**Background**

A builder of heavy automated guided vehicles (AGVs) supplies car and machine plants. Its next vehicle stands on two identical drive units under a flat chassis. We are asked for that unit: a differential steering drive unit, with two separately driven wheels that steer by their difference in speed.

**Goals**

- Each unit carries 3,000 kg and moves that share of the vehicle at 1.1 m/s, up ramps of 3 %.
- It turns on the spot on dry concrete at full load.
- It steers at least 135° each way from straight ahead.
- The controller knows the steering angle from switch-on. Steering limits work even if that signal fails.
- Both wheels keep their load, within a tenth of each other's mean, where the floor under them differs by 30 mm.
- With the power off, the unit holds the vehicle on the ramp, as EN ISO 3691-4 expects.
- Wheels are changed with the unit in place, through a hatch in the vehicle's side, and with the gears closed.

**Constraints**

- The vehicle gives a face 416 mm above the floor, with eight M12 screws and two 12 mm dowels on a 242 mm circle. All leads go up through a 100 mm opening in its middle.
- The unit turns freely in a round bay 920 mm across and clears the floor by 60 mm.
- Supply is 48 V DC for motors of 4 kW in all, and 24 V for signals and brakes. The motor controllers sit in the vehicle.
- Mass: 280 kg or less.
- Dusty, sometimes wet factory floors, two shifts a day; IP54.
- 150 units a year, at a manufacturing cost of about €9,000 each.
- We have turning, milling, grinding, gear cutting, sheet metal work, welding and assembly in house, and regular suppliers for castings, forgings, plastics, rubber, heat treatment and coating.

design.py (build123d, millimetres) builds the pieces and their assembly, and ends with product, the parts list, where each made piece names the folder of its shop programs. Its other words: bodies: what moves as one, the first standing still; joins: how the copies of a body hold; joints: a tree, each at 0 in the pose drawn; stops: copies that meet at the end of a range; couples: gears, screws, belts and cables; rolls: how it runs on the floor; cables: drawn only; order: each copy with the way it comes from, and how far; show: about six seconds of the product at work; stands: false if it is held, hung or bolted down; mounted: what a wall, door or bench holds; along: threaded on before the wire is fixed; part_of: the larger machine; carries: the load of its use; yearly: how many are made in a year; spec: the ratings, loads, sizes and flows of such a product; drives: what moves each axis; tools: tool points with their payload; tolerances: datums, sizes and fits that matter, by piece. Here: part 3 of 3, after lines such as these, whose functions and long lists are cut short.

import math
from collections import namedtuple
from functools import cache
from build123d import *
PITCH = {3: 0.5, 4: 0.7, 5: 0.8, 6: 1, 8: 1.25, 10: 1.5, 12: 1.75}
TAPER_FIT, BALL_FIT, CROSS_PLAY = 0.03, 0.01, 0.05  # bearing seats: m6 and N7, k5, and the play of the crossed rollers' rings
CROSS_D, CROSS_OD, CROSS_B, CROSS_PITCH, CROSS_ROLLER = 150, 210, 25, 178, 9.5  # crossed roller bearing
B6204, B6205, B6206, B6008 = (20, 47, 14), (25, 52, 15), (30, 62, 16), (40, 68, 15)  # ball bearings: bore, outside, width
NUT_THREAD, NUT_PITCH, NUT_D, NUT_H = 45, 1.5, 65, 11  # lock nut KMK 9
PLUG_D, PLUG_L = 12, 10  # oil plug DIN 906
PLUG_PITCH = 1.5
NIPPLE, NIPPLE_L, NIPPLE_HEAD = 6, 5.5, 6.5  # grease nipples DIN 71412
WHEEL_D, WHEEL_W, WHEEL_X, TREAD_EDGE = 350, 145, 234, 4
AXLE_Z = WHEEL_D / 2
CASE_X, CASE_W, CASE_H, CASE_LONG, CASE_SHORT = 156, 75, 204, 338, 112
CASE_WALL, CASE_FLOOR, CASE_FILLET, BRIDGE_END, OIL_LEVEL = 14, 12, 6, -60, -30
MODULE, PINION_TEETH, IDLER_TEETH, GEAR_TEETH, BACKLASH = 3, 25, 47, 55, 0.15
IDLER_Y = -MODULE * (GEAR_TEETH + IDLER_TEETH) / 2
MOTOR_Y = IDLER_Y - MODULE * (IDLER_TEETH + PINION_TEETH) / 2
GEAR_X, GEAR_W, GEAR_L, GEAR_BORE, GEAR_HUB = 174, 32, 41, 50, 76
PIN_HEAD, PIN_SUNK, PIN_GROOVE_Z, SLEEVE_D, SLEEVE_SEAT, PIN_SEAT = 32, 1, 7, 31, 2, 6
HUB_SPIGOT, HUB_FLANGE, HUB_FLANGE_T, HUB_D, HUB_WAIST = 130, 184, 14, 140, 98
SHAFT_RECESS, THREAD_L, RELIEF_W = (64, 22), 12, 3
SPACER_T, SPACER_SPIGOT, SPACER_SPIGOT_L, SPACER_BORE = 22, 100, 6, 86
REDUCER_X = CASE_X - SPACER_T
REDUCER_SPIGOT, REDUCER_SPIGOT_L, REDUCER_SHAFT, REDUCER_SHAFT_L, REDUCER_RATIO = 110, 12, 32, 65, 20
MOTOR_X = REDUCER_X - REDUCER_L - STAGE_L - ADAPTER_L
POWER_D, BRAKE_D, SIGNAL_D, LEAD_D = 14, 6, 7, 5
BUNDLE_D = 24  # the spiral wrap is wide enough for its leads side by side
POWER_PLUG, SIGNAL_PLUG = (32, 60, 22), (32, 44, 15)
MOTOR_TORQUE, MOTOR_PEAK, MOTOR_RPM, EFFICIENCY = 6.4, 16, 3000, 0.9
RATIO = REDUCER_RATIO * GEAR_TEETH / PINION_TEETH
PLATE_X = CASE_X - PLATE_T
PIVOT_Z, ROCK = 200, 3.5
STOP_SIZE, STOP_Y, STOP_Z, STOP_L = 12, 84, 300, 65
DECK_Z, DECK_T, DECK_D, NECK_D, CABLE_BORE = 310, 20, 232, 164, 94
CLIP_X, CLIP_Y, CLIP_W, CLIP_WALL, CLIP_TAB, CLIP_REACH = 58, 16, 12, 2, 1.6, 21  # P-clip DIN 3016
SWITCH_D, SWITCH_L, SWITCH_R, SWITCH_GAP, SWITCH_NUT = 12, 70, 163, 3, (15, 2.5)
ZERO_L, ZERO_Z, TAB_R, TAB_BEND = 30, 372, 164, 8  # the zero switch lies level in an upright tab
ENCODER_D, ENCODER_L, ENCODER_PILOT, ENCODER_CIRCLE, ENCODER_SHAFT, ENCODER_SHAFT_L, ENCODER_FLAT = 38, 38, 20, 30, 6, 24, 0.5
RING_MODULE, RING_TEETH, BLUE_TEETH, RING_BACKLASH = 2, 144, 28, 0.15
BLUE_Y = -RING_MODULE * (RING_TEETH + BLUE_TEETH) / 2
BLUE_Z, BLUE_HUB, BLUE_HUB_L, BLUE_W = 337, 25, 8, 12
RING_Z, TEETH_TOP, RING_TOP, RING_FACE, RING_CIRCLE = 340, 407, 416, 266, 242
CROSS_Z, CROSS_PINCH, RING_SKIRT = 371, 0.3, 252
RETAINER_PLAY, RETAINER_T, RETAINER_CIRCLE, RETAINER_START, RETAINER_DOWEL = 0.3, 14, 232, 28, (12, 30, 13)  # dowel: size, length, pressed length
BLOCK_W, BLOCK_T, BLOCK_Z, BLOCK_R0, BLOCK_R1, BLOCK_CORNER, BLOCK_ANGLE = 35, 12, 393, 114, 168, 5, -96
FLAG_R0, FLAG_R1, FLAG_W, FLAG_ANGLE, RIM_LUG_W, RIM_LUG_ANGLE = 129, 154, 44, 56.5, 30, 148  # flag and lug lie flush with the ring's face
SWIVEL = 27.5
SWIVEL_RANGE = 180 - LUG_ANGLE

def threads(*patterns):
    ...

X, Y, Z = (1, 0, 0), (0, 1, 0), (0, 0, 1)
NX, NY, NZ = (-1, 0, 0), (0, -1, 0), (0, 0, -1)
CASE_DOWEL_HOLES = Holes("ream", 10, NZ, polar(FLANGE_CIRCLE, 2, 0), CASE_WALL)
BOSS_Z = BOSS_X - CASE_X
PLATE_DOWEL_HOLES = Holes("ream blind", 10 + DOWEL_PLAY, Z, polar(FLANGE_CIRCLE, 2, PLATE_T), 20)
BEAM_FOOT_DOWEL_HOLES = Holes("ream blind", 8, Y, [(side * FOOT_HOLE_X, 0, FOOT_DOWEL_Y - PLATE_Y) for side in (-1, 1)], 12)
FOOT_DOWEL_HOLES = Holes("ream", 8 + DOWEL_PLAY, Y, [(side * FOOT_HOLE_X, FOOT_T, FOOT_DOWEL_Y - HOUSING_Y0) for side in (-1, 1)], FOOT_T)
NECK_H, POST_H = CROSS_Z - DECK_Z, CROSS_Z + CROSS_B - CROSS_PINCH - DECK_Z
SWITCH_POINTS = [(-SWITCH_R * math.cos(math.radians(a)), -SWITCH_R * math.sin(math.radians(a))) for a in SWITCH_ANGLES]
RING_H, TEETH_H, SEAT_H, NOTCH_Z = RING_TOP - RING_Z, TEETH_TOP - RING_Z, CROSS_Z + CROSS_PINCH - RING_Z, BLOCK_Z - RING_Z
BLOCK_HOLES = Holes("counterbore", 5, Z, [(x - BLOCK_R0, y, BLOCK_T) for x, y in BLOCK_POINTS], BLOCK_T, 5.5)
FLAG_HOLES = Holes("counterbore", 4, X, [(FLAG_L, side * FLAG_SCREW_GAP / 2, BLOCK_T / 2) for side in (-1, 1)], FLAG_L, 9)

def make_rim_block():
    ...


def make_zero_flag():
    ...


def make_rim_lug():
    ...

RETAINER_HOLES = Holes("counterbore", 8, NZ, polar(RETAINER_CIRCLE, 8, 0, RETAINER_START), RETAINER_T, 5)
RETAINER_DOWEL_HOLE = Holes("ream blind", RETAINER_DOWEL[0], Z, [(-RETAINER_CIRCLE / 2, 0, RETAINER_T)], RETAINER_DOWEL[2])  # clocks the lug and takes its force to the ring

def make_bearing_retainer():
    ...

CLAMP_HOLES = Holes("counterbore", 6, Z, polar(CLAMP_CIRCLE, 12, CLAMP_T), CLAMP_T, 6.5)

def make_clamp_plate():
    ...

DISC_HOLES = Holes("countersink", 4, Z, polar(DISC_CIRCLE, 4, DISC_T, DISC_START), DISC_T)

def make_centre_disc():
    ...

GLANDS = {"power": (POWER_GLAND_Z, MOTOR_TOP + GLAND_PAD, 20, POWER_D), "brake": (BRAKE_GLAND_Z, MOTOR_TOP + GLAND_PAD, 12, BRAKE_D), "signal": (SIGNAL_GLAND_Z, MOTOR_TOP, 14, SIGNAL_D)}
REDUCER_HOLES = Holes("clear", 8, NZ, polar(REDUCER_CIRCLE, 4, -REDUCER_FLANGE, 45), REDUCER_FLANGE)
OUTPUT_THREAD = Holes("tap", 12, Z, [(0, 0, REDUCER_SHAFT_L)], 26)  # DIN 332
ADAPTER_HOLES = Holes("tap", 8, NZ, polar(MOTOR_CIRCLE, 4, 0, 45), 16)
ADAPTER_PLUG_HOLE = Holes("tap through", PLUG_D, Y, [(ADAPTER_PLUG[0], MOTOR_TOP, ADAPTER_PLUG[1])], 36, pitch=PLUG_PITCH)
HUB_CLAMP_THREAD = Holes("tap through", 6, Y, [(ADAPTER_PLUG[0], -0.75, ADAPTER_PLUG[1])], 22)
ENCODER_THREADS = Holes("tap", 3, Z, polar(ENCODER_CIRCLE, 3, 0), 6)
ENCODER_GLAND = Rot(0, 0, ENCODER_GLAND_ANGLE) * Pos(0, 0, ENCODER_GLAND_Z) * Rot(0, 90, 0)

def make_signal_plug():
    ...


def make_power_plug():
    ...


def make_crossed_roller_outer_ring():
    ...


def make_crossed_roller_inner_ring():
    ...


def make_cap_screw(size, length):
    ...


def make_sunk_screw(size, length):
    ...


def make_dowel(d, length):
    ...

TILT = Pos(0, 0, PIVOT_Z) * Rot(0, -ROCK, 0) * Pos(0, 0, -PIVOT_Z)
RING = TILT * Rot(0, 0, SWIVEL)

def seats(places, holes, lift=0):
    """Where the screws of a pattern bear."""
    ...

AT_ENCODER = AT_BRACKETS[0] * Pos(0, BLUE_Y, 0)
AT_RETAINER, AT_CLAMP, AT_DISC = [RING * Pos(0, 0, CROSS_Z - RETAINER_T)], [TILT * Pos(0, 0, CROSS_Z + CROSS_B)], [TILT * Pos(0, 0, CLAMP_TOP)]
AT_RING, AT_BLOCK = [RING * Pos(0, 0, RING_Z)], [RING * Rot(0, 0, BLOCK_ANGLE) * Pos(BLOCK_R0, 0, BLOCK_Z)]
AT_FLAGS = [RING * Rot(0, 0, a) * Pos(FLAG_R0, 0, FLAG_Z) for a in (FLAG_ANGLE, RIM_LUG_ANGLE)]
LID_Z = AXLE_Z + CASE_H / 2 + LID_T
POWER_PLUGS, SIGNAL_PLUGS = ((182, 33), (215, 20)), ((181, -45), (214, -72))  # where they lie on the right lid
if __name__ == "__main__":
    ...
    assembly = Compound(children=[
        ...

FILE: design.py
        RING * Pos(0, 0, CROSS_Z) * make_crossed_roller_outer_ring(),  # Swivel bearing outer ring-1
        TILT * Pos(0, 0, CROSS_Z) * make_crossed_roller_inner_ring(),  # Swivel bearing inner ring-1
        AT_RETAINER[0] * make_bearing_retainer(),  # Bearing retainer-1
        *[at * make_cap_screw(8, 20) for at in seats(AT_RETAINER, RETAINER_HOLES)],  # Retainer screw
        seats(AT_RETAINER, RETAINER_DOWEL_HOLE, -RETAINER_DOWEL[2])[0] * make_dowel(*RETAINER_DOWEL[:2]),  # Retainer dowel-1
        AT_BLOCK[0] * make_rim_block(),  # Rim block-1
        *[at * make_cap_screw(5, 16) for at in seats(AT_BLOCK, BLOCK_HOLES)],  # Block screw
        AT_FLAGS[0] * make_zero_flag(),  # Zero flag-1
        AT_FLAGS[1] * make_rim_lug(),  # Rim lug-1
        *[at * make_cap_screw(4, 25) for at in seats(AT_FLAGS, FLAG_HOLES)],  # Flag screw
        AT_CLAMP[0] * make_clamp_plate(),  # Clamp plate-1
        *[at * make_cap_screw(6, 16) for at in seats(AT_CLAMP, CLAMP_HOLES)],  # Clamp screw
        AT_DISC[0] * make_centre_disc(),  # Centre disc-1
        *[at * make_sunk_screw(4, 12) for at in seats(AT_DISC, DISC_HOLES)],  # Disc screw
        *[Pos(x, y, LID_Z) * make_power_plug() for x, y in POWER_PLUGS],  # Power plug
        *[Pos(x, y, LID_Z) * make_signal_plug() for x, y in SIGNAL_PLUGS],  # Signal plug
    ])


# ---------------------------------------------------------------- the product
SIDES = ("right", "left")
BLACK = "blackened steel"
MOTOR = "servo motor, 110 frame, 48 V 2 kW 6.4 N m 3000 rpm, with 2500-line encoder and 24 V spring brake 10 N m, IP65"
REDUCER = "planetary reducer, 125 frame, two stages 20:1, 260 N m"  # its continuous torque; such units bear 1.8 times that in starts and stops
ENCODER = "multi-turn absolute encoder 38 mm, 6 mm shaft, CANopen, 24 V"
TAPER = "taper roller bearing 30212, 60 x 110 x 23.75"
CROSSED = "crossed roller bearing 150 x 210 x 25, split outer ring with grease groove, sealed both sides, 128 kN"
SWITCH = "inductive proximity switch M12x1, flush, 4 mm, PNP, 24 V"


def copies(name, count, first=1):
    return [f"{name}-{first + k}" for k in range(count)]


def of(k, *names, each=1):
    """The copies that belong to drive or end k."""
    return [copy for name in names for copy in copies(name, each, k * each + 1)]


def made(name, material, finish=BLACK, **more):
    return {name: {"folder": name.lower().replace(" ", "_"), "material": material, "finish": finish, **more}}


def part(unit, material, finish, grams, **more):
    return {"bought": unit, "material": material, "finish": finish, "grams": grams, **more}


def thread(male, d, pitch, z0, z1):
    return [{"male": male, "d": d, "pitch": pitch, "from": [0, 0, z0], "to": [0, 0, z1]}]


def held(*features):
    return {"general": "ISO 2768-mK", "features": list(features)}


def bored(point, d, size, position):
    return {"at": list(point), "d": d, "size": size, "position": position}


def dowelled(holes):
    return [bored(Vector(point) - Vector(holes.way) * holes.depth / 2, holes.size, "H7", 0.04) for point in holes.points]


def faces(place, *rings):
    """Turned faces, each by a diameter on it and its height."""
    return [{"at": [0, d / 2, z], "place": place} for d, z in rings]


def tilted(point, turn=TILT):
    return list((turn * Pos(*point)).position)


def way(direction):
    return list(Vector(direction).rotate(Axis.Y, -ROCK))


def radial(angle):
    """Away from the swivel's axis, at an angle of the rocker."""
    return way(Vector(X).rotate(Axis.Z, angle))


def flipped(k, vector):
    """For the second drive or end: half a turn about the vertical."""
    return [-vector[0], -vector[1], vector[2]] if k else list(vector)


def put(names, direction=None, travel=0):
    step = {"put": [names] if isinstance(names, str) else names}
    return {**step, "from": list(direction), "travel": travel} if direction else step


def group(name, *steps):
    return {"group": name, "steps": list(steps)}


def drive_steps(k):
    """A gear case with its wheel shaft, idler, lid and side plate."""
    side, out, inward, back = SIDES[k], flipped(k, X), flipped(k, NX), flipped(k, Y)
    cups, cones = of(k, "Wheel bearing cup", each=2), of(k, "Wheel bearing cone", each=2)
    outers, inners, keys = of(k, "Idler bearing outer ring", each=2), of(k, "Idler bearing inner ring", each=2), of(k, "Gear key", each=2)
    return [
        group(f"{side} hub", put(of(k, "Bearing hub")), put([cups[0], cones[0]], inward, 30), put(cups[1], out, 50), put(of(k, "Wheel seal"), out, 20)),
        group(f"{side} shaft", put(of(k, "Wheel shaft")), put(cones[1], inward, 140), put(of(k, "Cone spacer"), inward, 120), put(of(k, "Cone shim"), inward, 85),
              put(keys[0], back, 15), put(keys[1], flipped(k, NY), 15)),
        group(f"{side} idler", put(of(k, "Idler gear")), put([outers[0], inners[0]], inward, 20), put(of(k, "Idler spacer"), out, 20), put([outers[1], inners[1]], out, 20)),
        group(f"{side} pin", put(of(k, "Idler pin")), put(of(k, "Idler O-ring"), inward, 10)),
        # A sleeve through the case's opening backs the gear, and the gear the inner cone, as the shaft is pressed in: no force passes the rollers.
        group(f"{side} drive", put(of(k, "Gear case")), {"put": of(k, "Output gear"), "path": [flipped(k, (0, IDLER_Y, 0)), [0, 0, 200]]},
              put(f"@{side} hub", out, 30), put(of(k, "Hub screw", each=8), out, 30), put(f"@{side} shaft", out, 160), put(of(k, "Lock nut"), inward, 25),
              {"put": of(k, "Idler sleeve"), "path": [flipped(k, (-5, 0, 0)), [0, 0, 130]]},
              {"put": [f"@{side} idler"], "path": [flipped(k, (0, -12, 0)), [0, 0, 190]]},
              put(f"@{side} pin", inward, 75), put(of(k, "Idler screw"), out, 30), put(f"Oil plug-{k + 1}", back, 15), put(f"Oil plug-{k + 3}", NZ, 15),
              put(of(k, "Case lid"), Z, 20), put(of(k, "Lid screw", each=16), Z, 25),
              put(of(k, "Case dowel", each=2), inward, 20), put(of(k, "Side plate"), inward, 25), put(of(k, "Case screw", each=8), inward, 50), put(of(k, "Sealing cap"), inward, 15)),
    ]


def reducer_parts(k):
    return of(k, "Reducer housing", "Reducer adapter", "Reducer output carrier", "Reducer input shaft") + of(k, "Reducer bearing outer ring", "Reducer bearing inner ring", each=2)


def motor_parts(k):
    return of(k, "Motor housing", "Motor stator", "Motor rotor", "Motor brake", "Motor encoder", "Power gland", "Brake gland", "Signal gland") + of(k, "Motor bearing outer ring", "Motor bearing inner ring", each=2)


def power_steps(k):
    """Reducer, motor and wheel."""
    side, out, inward = SIDES[k], flipped(k, X), flipped(k, NX)
    screws = of(k, "Reducer screw", each=4)
    return [
        group(f"{side} end plate", put(of(k, "End plate")), put(of(k, "Pinion bearing outer ring", "Pinion bearing inner ring"), out, 20)),
        group(f"{side} reducer", put(reducer_parts(k)), put(of(k, "Pinion key"), flipped(k, Y), 15), put(of(k, "Drive pinion"), out, 60), put(f"@{side} end plate", out, 15), put(of(k, "Pinion screw"), out, 50)),
        # The pinion's bearing lines the reducer up, within the play of the two spigots, before the screws are drawn tight.
        put(of(k, "Reducer spacer"), inward, 15), put(f"@{side} reducer", inward, 100),
        *({"put": [screw], "path": [flipped(k, (-45.5, 0, 0)), flipped(k, (0, x / 3, z / 3)), [0, 0, z]]} for screw, (x, z, _) in zip(screws, REDUCER_HOLES.points)),
        put(motor_parts(k), inward, 45), put(of(k, "Motor screw", each=4), inward, 30), put(of(k, "Coupling screw"), Z, 75), put(of(k, "Adapter plug"), Z, 20),
        group(f"{side} wheel", put(of(k, "Wheel core")), {"put": of(k, "Tread"), "in_place": "poured"}),
        put(f"@{side} wheel", out, 140), put(of(k, "Wheel washer", each=10), out, 25), put(of(k, "Wheel screw", each=10), out, 50),
    ]


def pivot_steps(k):
    """A fitting sleeve on the journal leads the seal's lip onto its land."""
    out = flipped(k, NY)
    return [put(f"@pivot housing {k + 1}", out, 60), put(of(k, "Pivot bearing cup", "Pivot bearing cone"), out, 40), put(of(k, "Cover shim"), out, 15), put(of(k, "Pivot cover"), out, 15),
            put(of(k, "Cover screw", each=8), out, 20), put(of(k, "Pivot nipple"), out, 10)]


def drive_bodies(k):
    side = SIDES[k]
    return {
        f"{side} wheel": of(k, "Wheel shaft", "Cone spacer", "Cone shim", "Output gear", "Lock nut", "Wheel core", "Tread") + of(k, "Gear key", "Wheel bearing cone", each=2) + of(k, "Wheel washer", "Wheel screw", each=10),
        f"{side} idler": of(k, "Idler gear") + of(k, "Idler bearing outer ring", each=2),
        f"{side} pinion": of(k, "Drive pinion", "Pinion key", "End plate", "Pinion screw", "Pinion bearing inner ring", "Reducer output carrier") + of(k, "Reducer bearing inner ring", each=2),
        f"{side} rotor": of(k, "Motor rotor", "Reducer input shaft", "Coupling screw") + of(k, "Motor bearing inner ring", each=2),
    }


def drive_joins(k):
    def pressed(name, into, each=1):
        return [[copy, *of(k, into), "press"] for copy in of(k, name, each=each)]

    return [
        [*of(k, "Tread", "Wheel core"), "overmould"], [*of(k, "Reducer input shaft", "Motor rotor"), "clamp"],
        *pressed("Wheel bearing cup", "Bearing hub", 2), *pressed("Wheel bearing cone", "Wheel shaft", 2), *pressed("Wheel seal", "Bearing hub"), *pressed("Output gear", "Wheel shaft"),
        *pressed("Idler bearing outer ring", "Idler gear", 2), *pressed("Pinion bearing inner ring", "End plate"), *pressed("Case dowel", "Gear case", 2), *pressed("Sealing cap", "Side plate"),
        *pressed("Beam dowel", "Cross beam", 2), *pressed("Foot dowel", "Cross beam", 2), *pressed("Pivot seal", "Pivot housing"), *pressed("Cheek dowel", "Cheek"),
        [*of(k, "Pivot bearing cone"), "Rock shaft-1", "press"],
    ]


def drive_joints(k):
    lines = {"wheel": (WHEEL_X, 0), "idler": (GEAR_X, IDLER_Y), "pinion": (REDUCER_X, MOTOR_Y), "rotor": (MOTOR_X, MOTOR_Y)}
    return [{"name": f"{SIDES[k]} {name}", "type": "hinge", "on": "frame", "moves": f"{SIDES[k]} {name}", "at": flipped(k, (x, y, AXLE_Z)), "axis": list(X)} for name, (x, y) in lines.items()]


def drive_couples(k):
    side = SIDES[k]
    return [
        {"follows": f"{side} idler", "drive": f"{side} wheel", "ratio": -GEAR_TEETH / IDLER_TEETH, "between": of(k, "Idler gear", "Output gear")},
        {"follows": f"{side} pinion", "drive": f"{side} idler", "ratio": -IDLER_TEETH / PINION_TEETH, "between": of(k, "Drive pinion", "Idler gear")},
        {"follows": f"{side} rotor", "drive": f"{side} pinion", "ratio": REDUCER_RATIO, "between": of(k, "Reducer input shaft", "Reducer output carrier"), "unit": True},
    ]


def headings(points, first=None, last=None):
    """The direction of a smooth run at each of its points; first and last are those at its ends."""
    legs = [Vector(b) - Vector(a) for a, b in zip(points, points[1:])]
    return [w.normalized() for w in (Vector(first or legs[0]), *(a / a.length**2 + b / b.length**2 for a, b in zip(legs, legs[1:])), Vector(last or legs[-1]))]


def cable(d, finish, points, first=None, last=None, rocking=0):
    """Through the points; the first few, and those under the hub and in its bore, go with the rocker."""
    upright = [Vector(tilted(p, TILT.inverse())) for p in points]
    bodies = ["rocker" if k < rocking or math.hypot(p.X, p.Y) < PLATE_X and p.Z < RING_TOP else "frame" for k, p in enumerate(upright)]
    return {"d": d, "finish": finish, "through": [[body, list(p), list(w)] for body, p, w in zip(bodies, points, headings(points, first, last))]}


def shifted(points, x, y, z):
    return [(p[0] + x, p[1] + y, p[2] + z) for p in points]


# Each bundle passes between side plate and cheek, through its clip under the hub, rises through the bore and loops back over the ring.
UNDER_DECK = [(-146, -178, 272), (-120, -146, 260), (-111, -104, 258)]
IN_CLIP = [(end * CLIP_W / 2 - CLIP_X, -CLIP_Y, DECK_Z - BUNDLE_D / 2 - CLIP_WALL) for end in (-1, 1)]
INTO_BORE = [(-107, -58, 277), (-94, -28, 290), *IN_CLIP, (-19, -CLIP_Y, 310), (-6, -CLIP_Y, 344)]
LOOPS = ([(-31, -19, 398), (-46, -18, 458), (-70, 2, 493), (-100, 42, 499), (-128, 90, 472)],
         [(-2, 2, 400), (-19, -4, 454), (-45, 10, 492), (-76, 44, 507), (-108, 92, 499), (-124, 140, 460)])
BEHIND_RING = ([(-140, 122, 420), (-128, 160, 362), (-75, 192, 336), (10, 198, 332), (90, 190, 316), (150, 168, 312)],
               [(-138, 160, 400), (-116, 196, 338), (-60, 214, 320), (15, 218, 316), (100, 208, 300), (172, 168, 300)])
# where each lead lies in its wrap: radius and angle
IN_WRAP = {"power": (4, 180), "signal": (7.5, 0), "brake": (8, 50), "encoder": (8, -50), "switch 0": (8.5, -45), "switch 1": (8.5, -82), "switch 2": (8.5, 89)}


def bundle(k):
    return [flipped(k, p) for p in UNDER_DECK] + [tilted(flipped(k, p)) for p in INTO_BORE] + LOOPS[k]


def wrapped(k, name):
    """A lead's points along a bundle."""
    (radius, angle), across_it, points = IN_WRAP[name], Vector(NZ), []
    for point, heading in zip(bundle(k), headings(bundle(k))):
        across_it = (across_it - heading * across_it.dot(heading)).normalized()
        points.append(tuple(Vector(point) + across_it.rotate(Axis((0, 0, 0), heading), angle) * radius))
    return points


def gland(k, name):
    z, y, *_ = GLANDS[name]
    return flipped(k, (MOTOR_X + z, MOTOR_Y, AXLE_Z + y))


def motor_cables(k):
    (px, py), (sx, sy) = POWER_PLUGS[k], SIGNAL_PLUGS[k]
    power_end, signal_end = (px, py + POWER_PLUG[1] / 2, LID_Z + POWER_PLUG[2] / 2), (sx, sy + SIGNAL_PLUG[1] / 2, LID_Z + SIGNAL_PLUG[2] / 2)
    power_tail, signal_tail = [((190, 114, 312), (210, 112, 306))[k], power_end], [(sx - 6, 110, 336), (sx, sy + 90, 328), (sx, sy + 50, 315), signal_end]

    def lead(name, *points):
        return [gland(k, name), *(flipped(k, p) for p in points), *wrapped(k, name)]

    return [
        cable(POWER_D, "#f4731c rubber", lead("power", (-173, -261, 250), (-171, -247, 278), (-163, -213, 286)) + BEHIND_RING[k] + power_tail, Z, NY),
        cable(BRAKE_D, "#c8cacc rubber", lead("brake", (-194, -260, 266), (-186, -240, 286), (-172, -206, 276)) + shifted(BEHIND_RING[k] + power_tail[:1], 7, 0, 8) + shifted([power_end], 11, 0, 0), Z, NY),
        cable(SIGNAL_D, "black rubber", lead("signal", (-243, -259, 256), (-222, -238, 272), (-178, -206, 268)) + shifted(BEHIND_RING[k], 4, 8, -8) + signal_tail, Z, NY),
        cable(BUNDLE_D, "black plastic", bundle(k)),  # the spiral wrap
    ]


def coil(n):
    """The spare length of a grey lead lies coiled on the frame; its bare end is for the vehicle's terminals."""
    wide = 7 * n
    return [(150, 150 - wide, 342), (194 + wide / 2, 118 - wide, 348), (208 + wide, 46, 344), (190 + wide / 2, -36 - wide, 334), (158, -62 - wide, 326), (137 - n, -50 - wide, 326), (133 + wide / 2, 20, 326), (133 + wide / 2, 125, 330)]


def switch_lead(n):
    """From its switch behind the top bar into the rear bundle, and with it through the swivel."""
    if n < len(SWITCH_POINTS):
        x, y, foot = -SWITCH_POINTS[n][0], -SWITCH_POINTS[n][1], BLOCK_Z - SWITCH_GAP - SWITCH_L
        start = [tilted((x, y, foot)), tilted((x + 14, y + 12, foot - 20))]
    else:
        (x, y, _), foot = Vector(FLAG_R1 + SWITCH_GAP + ZERO_L - 3, 0).rotate(Axis.Z, FLAG_ANGLE), ZERO_Z - 4.5
        start = [tilted((x, y, foot)), tilted((x - 6, y + 8, foot - 40))]
    into_wrap = [(100, 200 + 6 * n, 284 + 6 * n), (130, 222 + 3 * n, 272 + 6 * n), (152, 206, 266 + 6 * n)]
    return cable(LEAD_D, "#c8cacc rubber", start + into_wrap + wrapped(1, f"switch {n}") + shifted(BEHIND_RING[1][:-1], -6, 4 - 6 * n, 14 + 3 * n) + coil(n), way(NZ), rocking=2)


ENCODER_OUT = AT_ENCODER * ENCODER_GLAND * Pos(0, 0, ENCODER_D / 2 + 9)
ENCODER_LEAD = cable(BRAKE_D, "#dcdddf rubber", [tuple(ENCODER_OUT.position), (-44, -218, 282), (-82, -224, 260), (-120, -219, 256), (-146, -203, 266)] + wrapped(0, "encoder")
                     + shifted(BEHIND_RING[0][:-1], -8, 6, -6) + [(128, 150, 332)], tuple(Plane(ENCODER_OUT).z_dir), rocking=1)
UPWARD = way(Z)
DOWNWARD = way(NZ)

product = {
    "name": "AGV differential steering drive unit",
    "yearly": 150,
    "pieces": {
        **made("Gear case", "ductile iron", "#26282c paint"), **made("Case lid", "aluminium", "aluminium"), **made("Bearing hub", "steel C45"),
        **made("Wheel shaft", "alloy steel 42CrMo4", "ground steel", threads=thread(True, NUT_THREAD, NUT_PITCH, 0, THREAD_L)),
        **made("Wheel core", "ductile iron", "black paint"),
        **made("Tread", "cast polyurethane", "#f47a20 rubber"),  # elastomer of 93 Shore A, good for 2000 kg a wheel
        **made("Output gear", "case-hardening steel 16MnCr5", "ground steel"), **made("Idler gear", "case-hardening steel 16MnCr5", "ground steel"),
        **made("Drive pinion", "case-hardening steel 16MnCr5", "ground steel"), **made("Idler pin", "alloy steel 42CrMo4"), **made("Idler sleeve", "steel C45"),

        **made("Idler spacer", "steel C45", "ground steel"), **made("Cone spacer", "steel C45"), **made("Zero flag", "steel C45"), **made("Rim lug", "steel C45"),
        **made("Reducer spacer", "steel C45"), **made("Side plate", "aluminium EN AW-7075", "aluminium"),
        **made("Cross beam", "aluminium EN AW-7075", "aluminium"), **made("Top bar", "aluminium EN AW-7075", "aluminium"),  # T651 plate, anodised; M12 screws at 28 kN
        **made("Pivot housing", "steel C45"), **made("Pivot cover", "steel C45"), **made("Rock shaft", "alloy steel 42CrMo4", "ground steel"), **made("Cheek", "steel C45"),
        **made("Swivel hub", "steel C45"), **made("Encoder bracket", "mild steel S235"), **made("Switch bracket", "mild steel S235"),
        **made("Encoder pinion", "PA6", "#1478e6 plastic"), **made("Ring gear", "alloy steel 42CrMo4"), **made("Bearing retainer", "steel C45"),
        **made("Rim block", "steel C45"), **made("Clamp plate", "steel C45"), **made("Centre disc", "steel C45"), **made("Belly plate", "aluminium", "aluminium"),
        **made("End plate", "steel C45"),
        # a set of shim rings is drawn as one ring
        "Cover shim": part("set of shim rings 90 x 110, 0.1 to 1 thick, steel, DIN 988", "steel", "bright steel", 24),
        "Cone shim": part("set of shim rings 60 x 75, 0.1 to 1 thick, steel, DIN 988", "steel", "bright steel", 12.5),
        "Power plug": part("keyed motor plug, 3 poles 150 A and 2 poles 10 A", "PA6-GF30", "black plastic", 110),
        "Signal plug": part("D-sub plug, 15 poles, with hood", "ABS", "black plastic", 25),
        "Motor housing": part(MOTOR, "aluminium", "black paint", 2400),
        "Motor stator": part(MOTOR, "electrical steel and copper", "copper", 3300),
        "Motor rotor": part(MOTOR, "steel and magnets", "ground steel", 2300),
        "Motor brake": part(MOTOR, "steel and copper", "zinc steel", 1000),
        "Motor encoder": part(MOTOR, "plastic", "black plastic", 80),
        "Motor bearing outer ring": part(MOTOR, "bearing steel", "ground steel", 75),
        "Motor bearing inner ring": part(MOTOR, "bearing steel", "ground steel", 30),
        "Power gland": part(MOTOR, "brass", "nickel", 35), "Brake gland": part(MOTOR, "brass", "nickel", 14), "Signal gland": part(MOTOR, "brass", "nickel", 18),
        "Reducer housing": part(REDUCER, "steel and aluminium", "#d9bd8a paint", 4200),
        "Reducer adapter": part(REDUCER, "aluminium", "black paint", 1300, threads=threads(ADAPTER_HOLES, ADAPTER_PLUG_HOLE)),
        "Reducer output carrier": part(REDUCER, "steel", "ground steel", 2300, threads=threads(OUTPUT_THREAD)),
        "Reducer input shaft": part(REDUCER, "steel", "ground steel", 700, threads=threads(HUB_CLAMP_THREAD)),
        "Reducer bearing outer ring": part(REDUCER, "bearing steel", "ground steel", 130),
        "Reducer bearing inner ring": part(REDUCER, "bearing steel", "ground steel", 60),
        "Angle encoder": part(ENCODER, "aluminium", "aluminium", 110, threads=threads(ENCODER_THREADS)),
        "Angle encoder shaft": part(ENCODER, "stainless steel", "ground steel", 10),
        "Proximity switch": part(f"{SWITCH}, normally closed", "brass", "nickel", 35, threads=thread(True, SWITCH_D, 1, 6 - SWITCH_L, 0)),
        "Zero switch": part(f"{SWITCH}, short body, lead at the side", "brass", "nickel", 18, threads=thread(True, SWITCH_D, 1, 6 - ZERO_L, 0)),
        "Switch nut": part("hex lock nut M12x1, 15 across flats, 2.5 high", "brass", "nickel", 2, threads=thread(False, SWITCH_D, 1, 0, SWITCH_NUT[1])),
        **{f"{where} bearing cup": part(TAPER, "bearing steel 100Cr6", "ground steel", 290) for where in ("Wheel", "Pivot")},
        **{f"{where} bearing cone": part(TAPER, "bearing steel 100Cr6", "ground steel", 590) for where in ("Wheel", "Pivot")},
        "Swivel bearing outer ring": part(CROSSED, "bearing steel", "ground steel", 1806), "Swivel bearing inner ring": part(CROSSED, "bearing steel", "ground steel", 1354),
        **{f"Idler bearing {ring} ring": part("deep groove ball bearing 6205 C3, 25 x 52 x 15, open", "bearing steel", "ground steel", grams) for ring, grams in (("outer", 90), ("inner", 40))},
        **{f"Pinion bearing {ring} ring": part("deep groove ball bearing 6206 C3, 30 x 62 x 16, open", "bearing steel", "ground steel", grams) for ring, grams in (("outer", 100), ("inner", 100))},
        "Wheel seal": part("rotary shaft seal 105 x 130 x 12, type A, nbr", "rubber", "black rubber", 120),
        "Sealing cap": part("sealing cap 100 x 10, steel in nbr", "rubber", "black rubber", 75),
        "Idler O-ring": {"bought": "ORING 28x2"},
        "Breather": part("breather plug M12x1.5, brass, with a sintered filter", "brass", "brass", 16, threads=thread(True, PLUG_D, PLUG_PITCH, -PLUG_L, 0)),
        "Swivel nipple": part("grease nipple M6, DIN 71412 A, straight", "zinc steel", "zinc steel", 3.1, threads=thread(True, NIPPLE, PITCH[NIPPLE], -NIPPLE_L, 0)),
        "Pivot nipple": part("grease nipple M6, DIN 71412 C, 90 degrees", "zinc steel", "zinc steel", 8.3, threads=thread(True, NIPPLE, PITCH[NIPPLE], -NIPPLE_L, 0)),
        "Retainer dowel": part("hardened dowel pin ISO 8734, 12 m6 x 30", "hardened steel", "ground steel", 26),
        "Pivot seal": part("rotary shaft seal 70 x 90 x 10, type A, nbr", "rubber", "black rubber", 55),
        "Gear key": part("parallel key DIN6885 A 14 x 9 x 36, steel C45", "steel C45", "bright steel", 33),
        "Pinion key": part("parallel key DIN6885 A 10 x 8 x 40, steel C45", "steel C45", "bright steel", 24),
        "Lock nut": part("self-locking shaft nut KMK 9, M45x1.5", "steel", "bright steel", 120, threads=thread(False, NUT_THREAD, NUT_PITCH, 0, NUT_H)),
        **{name: part("taper screw plug DIN906 M12x1.5, steel, hexagon socket 6", "steel", "zinc steel", 7, threads=thread(True, PLUG_D, PLUG_PITCH, -PLUG_L, 0)) for name in ("Oil plug", "Adapter plug")},
        "Cable clip": part("P-clip DIN 3016, 24 x 12, zinc steel with a rubber lining", "steel", "zinc steel", 14),
        "Lifting eye": part("eye bolt DIN580 M8, 140 kg, steel C15E, zinc-plated", "forged steel C15E", "zinc steel", 47, threads=thread(True, 8, PITCH[8], -13, 0)),
        "Rock stop screw": part("socket cap screw M12x65, 12.9, threaded to the head", "steel", BLACK, 68, threads=thread(True, STOP_SIZE, PITCH[STOP_SIZE], -STOP_L, 0)),
        **{name: {"bought": size, "finish": BLACK} for name, size in {
            "Lid screw": "ISO10642 M4x20", "Hub screw": "ISO4762 M10x25", "Wheel screw": "ISO4762 M12x45", "Wheel washer": "ISO7089 M12", "Pinion screw": "ISO4762 M12x35",
            "Idler screw": "ISO10642 M8x25", "Cheek set screw": "ISO4026 M12x16", "Flag screw": "ISO4762 M4x25",
            "Reducer screw": "ISO4762 M8x45", "Motor screw": "ISO4762 M8x25", "Case screw": "ISO4762 M10x30", "Beam screw": "ISO4762 M12x45", "Bar screw": "ISO4762 M8x25",
            "Foot screw": "ISO4762 M8x25", "Cover screw": "ISO4762 M6x16", "Rock stop nut": "ISO4035 M12", "Cheek screw": "ISO4762 M12x30",
            "Bracket screw": "ISO10642 M6x16", "Encoder screw": "ISO10642 M3x10", "Set screw": "ISO4026 M4x10", "Retainer screw": "ISO4762 M8x20", "Block screw": "ISO4762 M5x16",
            "Clamp screw": "ISO4762 M6x16", "Belly screw": "ISO4762 M5x12", "Clip screw": "ISO4762 M5x12", "Coupling screw": "ISO4762 M6x20", "Case dowel": "ISO2338 10x30", "Beam dowel": "ISO2338 12x40", "Foot dowel": "ISO2338 8x30", "Cheek dowel": "ISO2338 10x30"}.items()},
        "Disc screw": {"bought": "ISO10642 M4x12", "finish": "stainless steel"},
    },
    "bodies": {
        "frame": ["Gear case-1"],
        **drive_bodies(0), **drive_bodies(1),
        "rocker": ["Rock shaft-1", "Swivel hub-1", "Encoder bracket-1", "Switch bracket-1", "Angle encoder-1", "Swivel bearing inner ring-1", "Clamp plate-1", "Centre disc-1",
                   *copies("Cheek", 2), *copies("Pivot bearing cone", 2), *copies("Cheek dowel", 2), *copies("Cheek screw", 4), *copies("Bracket screw", 4), *copies("Encoder screw", 3),
                   *copies("Cheek set screw", 2), *copies("Cable clip", 2), *copies("Clip screw", 2), *copies("Proximity switch", 2), "Zero switch-1", *copies("Switch nut", 6), *copies("Clamp screw", 12), *copies("Disc screw", 4)],
        "ring": ["Ring gear-1", "Swivel bearing outer ring-1", "Bearing retainer-1", "Retainer dowel-1", "Swivel nipple-1", "Rim block-1", "Zero flag-1", "Rim lug-1",
                 *copies("Retainer screw", 8), *copies("Block screw", 2), *copies("Flag screw", 4)],
        "encoder pinion": ["Encoder pinion-1", "Angle encoder shaft-1", "Set screw-1"],
    },
    # Anaerobic sealant closes lids, flanges and the screws that pass into the gear rooms, and locks the short screws; neither it nor the oil is drawn
    # The plugs lie on the lid as the unit is shipped; at work they sit in the vehicle's sockets
    "joins": [*drive_joins(0), *drive_joins(1), ["Retainer dowel-1", "Bearing retainer-1", "press"],
              *([plug, "Case lid-1", "rests"] for plug in copies("Power plug", 2) + copies("Signal plug", 2))],
    # Rock and swivel have no drive: the floor sets the one, the wheels and their brakes turn and hold the other.
    "joints": [
        *drive_joints(0), *drive_joints(1),
        {"name": "rock", "type": "hinge", "on": "frame", "moves": "rocker", "at": [0, 0, PIVOT_Z], "axis": list(Y), "range": [0, 2 * ROCK]},
        {"name": "swivel", "type": "hinge", "on": "rocker", "moves": "ring", "at": tilted((0, 0, CROSS_Z)), "axis": UPWARD, "range": [-SWIVEL_RANGE - SWIVEL, SWIVEL_RANGE - SWIVEL]},
        {"name": "encoder", "type": "hinge", "on": "rocker", "moves": "encoder pinion", "at": tilted((0, BLUE_Y, BLUE_Z)), "axis": UPWARD},
    ],
    "stops": [
        {"joint": "rock", "at": 0, "between": ["Cheek-1", "Rock stop screw-4"]}, {"joint": "rock", "at": 2 * ROCK, "between": ["Cheek-1", "Rock stop screw-1"]},
        *({"joint": "swivel", "at": side * SWIVEL_RANGE - SWIVEL, "between": ["Bearing retainer-1", "Swivel hub-1"]} for side in (-1, 1)),
    ],
    "couples": [*drive_couples(0), *drive_couples(1), {"follows": "encoder", "drive": "swivel", "ratio": -RING_TEETH / BLUE_TEETH, "between": ["Encoder pinion-1", "Ring gear-1"]}],
    "drives": [{"joint": f"{side} wheel", "by": of(k, "Motor stator", "Motor rotor"), "rated": round(MOTOR_TORQUE * RATIO * EFFICIENCY), "peak": round(MOTOR_PEAK * RATIO * EFFICIENCY),
                "speed": round(6 * MOTOR_RPM / RATIO), "brake": True} for k, side in enumerate(SIDES)],
    "rolls": {"along": list(NY), "wheels": [["right wheel", "Tread-1"], ["left wheel", "Tread-2"]]},
    "tools": [{"on": "Ring gear-1", "at": tilted((0, 0, RING_TOP)), "payload_kg": 3000}],
    "carries": [{"on": ["Ring gear-1"], "newtons": 30000}],
    # Drives, contactor, fuse, stop circuit and controller are the vehicle's; a stop takes the torque off and closes both brakes.
    # 48 V, 50 A rated and 125 A peak a motor: from its servo drive by the power plug's 150 A poles and the orange lead, 3 x 10 mm2, thin-walled, for 125 C.
    # 24 V, 0.8 A a brake: from the drive's safe brake output by the power plug's small poles and the grey lead.
    # 5 V, 0.15 A a motor encoder: from the drive's feedback socket by the D-sub plug and the black lead.
    # 24 V, 0.1 A: the angle encoder (CANopen) and the three switches (PNP inputs), each by its grey lead to the controller's terminals.
    # The switches work without the encoder. Only the zero flag's leg reaches the level one, and only at straight ahead
    # Only the rim block reaches the upright two: each is open from 160 degrees to the stop on its own side, and bars steering that way
    "cables": [*motor_cables(0), *motor_cables(1), ENCODER_LEAD, *(switch_lead(n) for n in range(3))],
    # The cables are laid before the clips are closed round them, and the oil is filled to the level plugs before the breathers go in
    "order": [
        *drive_steps(0), *drive_steps(1),
        group("front beam", put("Cross beam-1"), put(of(0, "Beam dowel", each=2), Y, 25)), group("rear beam", put("Cross beam-2"), put(of(1, "Beam dowel", each=2), NY, 25)),
        put("@right drive"), put("@front beam", NY, 25), put("@left drive", Y, 25), put("@rear beam", Y, 25),
        put(of(0, "Beam screw", each=4), NY, 90), put(of(1, "Beam screw", each=4), Y, 90), put(copies("Foot dowel", 4), Z, 20),
        *(group(f"pivot housing {k + 1}", put(of(k, "Pivot housing")), put(of(k, "Pivot seal"), flipped(k, Y), 15)) for k in (0, 1)),
        group("rocker", put("Rock shaft-1"), put("Cheek-1", NY, 105), put("Cheek-2", Y, 105), put(copies("Cheek dowel", 2), UPWARD, 20), put("Swivel hub-1", UPWARD, 25),
              put(copies("Cheek screw", 4), UPWARD, 45), put(copies("Cheek set screw", 2), DOWNWARD, 20), *pivot_steps(0), *pivot_steps(1)),
        put("@rocker", Z, 220), put(copies("Foot screw", 8), Z, 40),
        put("Top bar-1", NY, 20), put("Top bar-2", Y, 20), put(of(0, "Bar screw", each=4), NY, 40), put(of(1, "Bar screw", each=4), Y, 40),
        *(step for n in range(4) for step in (group(f"rock stop {n + 1}", put(f"Rock stop screw-{n + 1}"), put(f"Rock stop nut-{n + 1}", flipped(n % 2, NX), 62)), put(f"@rock stop {n + 1}", flipped(n % 2, X), 58))),
        put(copies("Lifting eye", 4), Z, 20),
        group("encoder", put("Encoder bracket-1"), put(["Angle encoder-1", "Angle encoder shaft-1"], DOWNWARD, 30), put(copies("Encoder screw", 3), UPWARD, 15),
              put("Encoder pinion-1", UPWARD, 25), put("Set screw-1", way(Vector(NY).rotate(Axis.Z, 180 / BLUE_TEETH)), 15)),
        group("switches", put("Switch bracket-1"), put(copies("Proximity switch", 2), UPWARD, 25), put(copies("Switch nut", 4)[::2], DOWNWARD, 15), put(copies("Switch nut", 4)[1::2], UPWARD, 60),
              put("Zero switch-1", radial(FLAG_ANGLE), 20), put("Switch nut-5", radial(FLAG_ANGLE), 20), put("Switch nut-6", radial(FLAG_ANGLE + 180), 10)),
        put("@encoder", UPWARD, 70), put("@switches", UPWARD, 70), put(copies("Bracket screw", 4), UPWARD, 20),
        group("retainer", put("Bearing retainer-1"), put("Retainer dowel-1", UPWARD, 20)),
        group("ring", put("Ring gear-1"), put(["Swivel bearing outer ring-1", "Swivel bearing inner ring-1"], DOWNWARD, 60), put("@retainer", DOWNWARD, 55),
              put(copies("Retainer screw", 8), DOWNWARD, 45), put("Swivel nipple-1", radial(90 + SWIVEL), 30), put("Rim block-1", UPWARD, 30), put(copies("Block screw", 2), UPWARD, 30),
              *(step for k, (name, angle) in enumerate((("Zero flag-1", FLAG_ANGLE), ("Rim lug-1", RIM_LUG_ANGLE)))
                for step in (put(name, radial(angle + SWIVEL), 25), put(of(k, "Flag screw", each=2), radial(angle + SWIVEL), 40)))),
        put("@ring", UPWARD, 70), put("Clamp plate-1", UPWARD, 25), put(copies("Clamp screw", 12), UPWARD, 35), put("Centre disc-1", UPWARD, 15), put(copies("Disc screw", 4), UPWARD, 20),
        *power_steps(0), *power_steps(1),
        put(copies("Cable clip", 2), DOWNWARD, 20), put(copies("Clip screw", 2), DOWNWARD, 20), put("Breather-1", NX, 15), put("Breather-2", X, 15),
        put("Belly plate-1", NZ, 15), put(copies("Belly screw", 6), NZ, 20), put(copies("Power plug", 2) + copies("Signal plug", 2), Z, 40),
    ],
    "show": [
        {"move": {"roll": 400}, "seconds": 1.5},
        {"move": {"rock": 2 * ROCK}, "seconds": 0.7}, {"move": {"rock": ROCK}, "seconds": 0.5},
        {"move": {"swivel": -180}, "seconds": 2},
        {"move": {"roll": 0, "swivel": 0, "rock": 0}, "seconds": 2},
    ],
    "tolerances": {
        "Gear case": held(*(bored((x, 0, z), d, size, 0.05) for x, z, d, size in ((0, CASE_W - CASE_WALL / 2, HUB_SPIGOT, "H8"), (IDLER_Y, CASE_WALL / 2, PIN_HEAD, "H7"),
                                                                                 (MOTOR_Y, CASE_WALL / 2, SPACER_SPIGOT, "H7"), (MOTOR_Y, BOSS_Z + B6206[2] / 2, B6206[1], "H7"))), *dowelled(CASE_DOWEL_HOLES)),
        "Side plate": held(*dowelled(PLATE_DOWEL_HOLES)), "Cross beam": held(*dowelled(BEAM_FOOT_DOWEL_HOLES)), "Pivot housing": held(*dowelled(FOOT_DOWEL_HOLES)),
        # The seats' lengths leave each ring of the crossed roller bearing a pinch of 0.1 to 0.4.
        "Swivel hub": held({"at": [0, 0, NECK_H + CROSS_B / 2], "d": CROSS_D - CROSS_PLAY, "size": "h7"}, *faces(0.05, (NECK_D - 6, NECK_H), (CROSS_D - 10, POST_H))),
        "Ring gear": held({"at": [0, 0, SEAT_H + CROSS_B / 2], "d": CROSS_OD + CROSS_PLAY, "size": "H7"}, *faces(0.05, (CROSS_OD + 10, SEAT_H), (CROSS_OD - 10, CROSS_Z + CROSS_B - RING_Z))),
    },
    "stands": False,
    "mounted": ["Ring gear-1"],
    "part_of": "automated guided vehicle",
    # IP54 is that of cases, pivots, motors and sensors; plugs and bare leads end inside the vehicle
    "spec": {"grams": 280000, "volts": 48, "watts": 4000, "ip": 54},
}
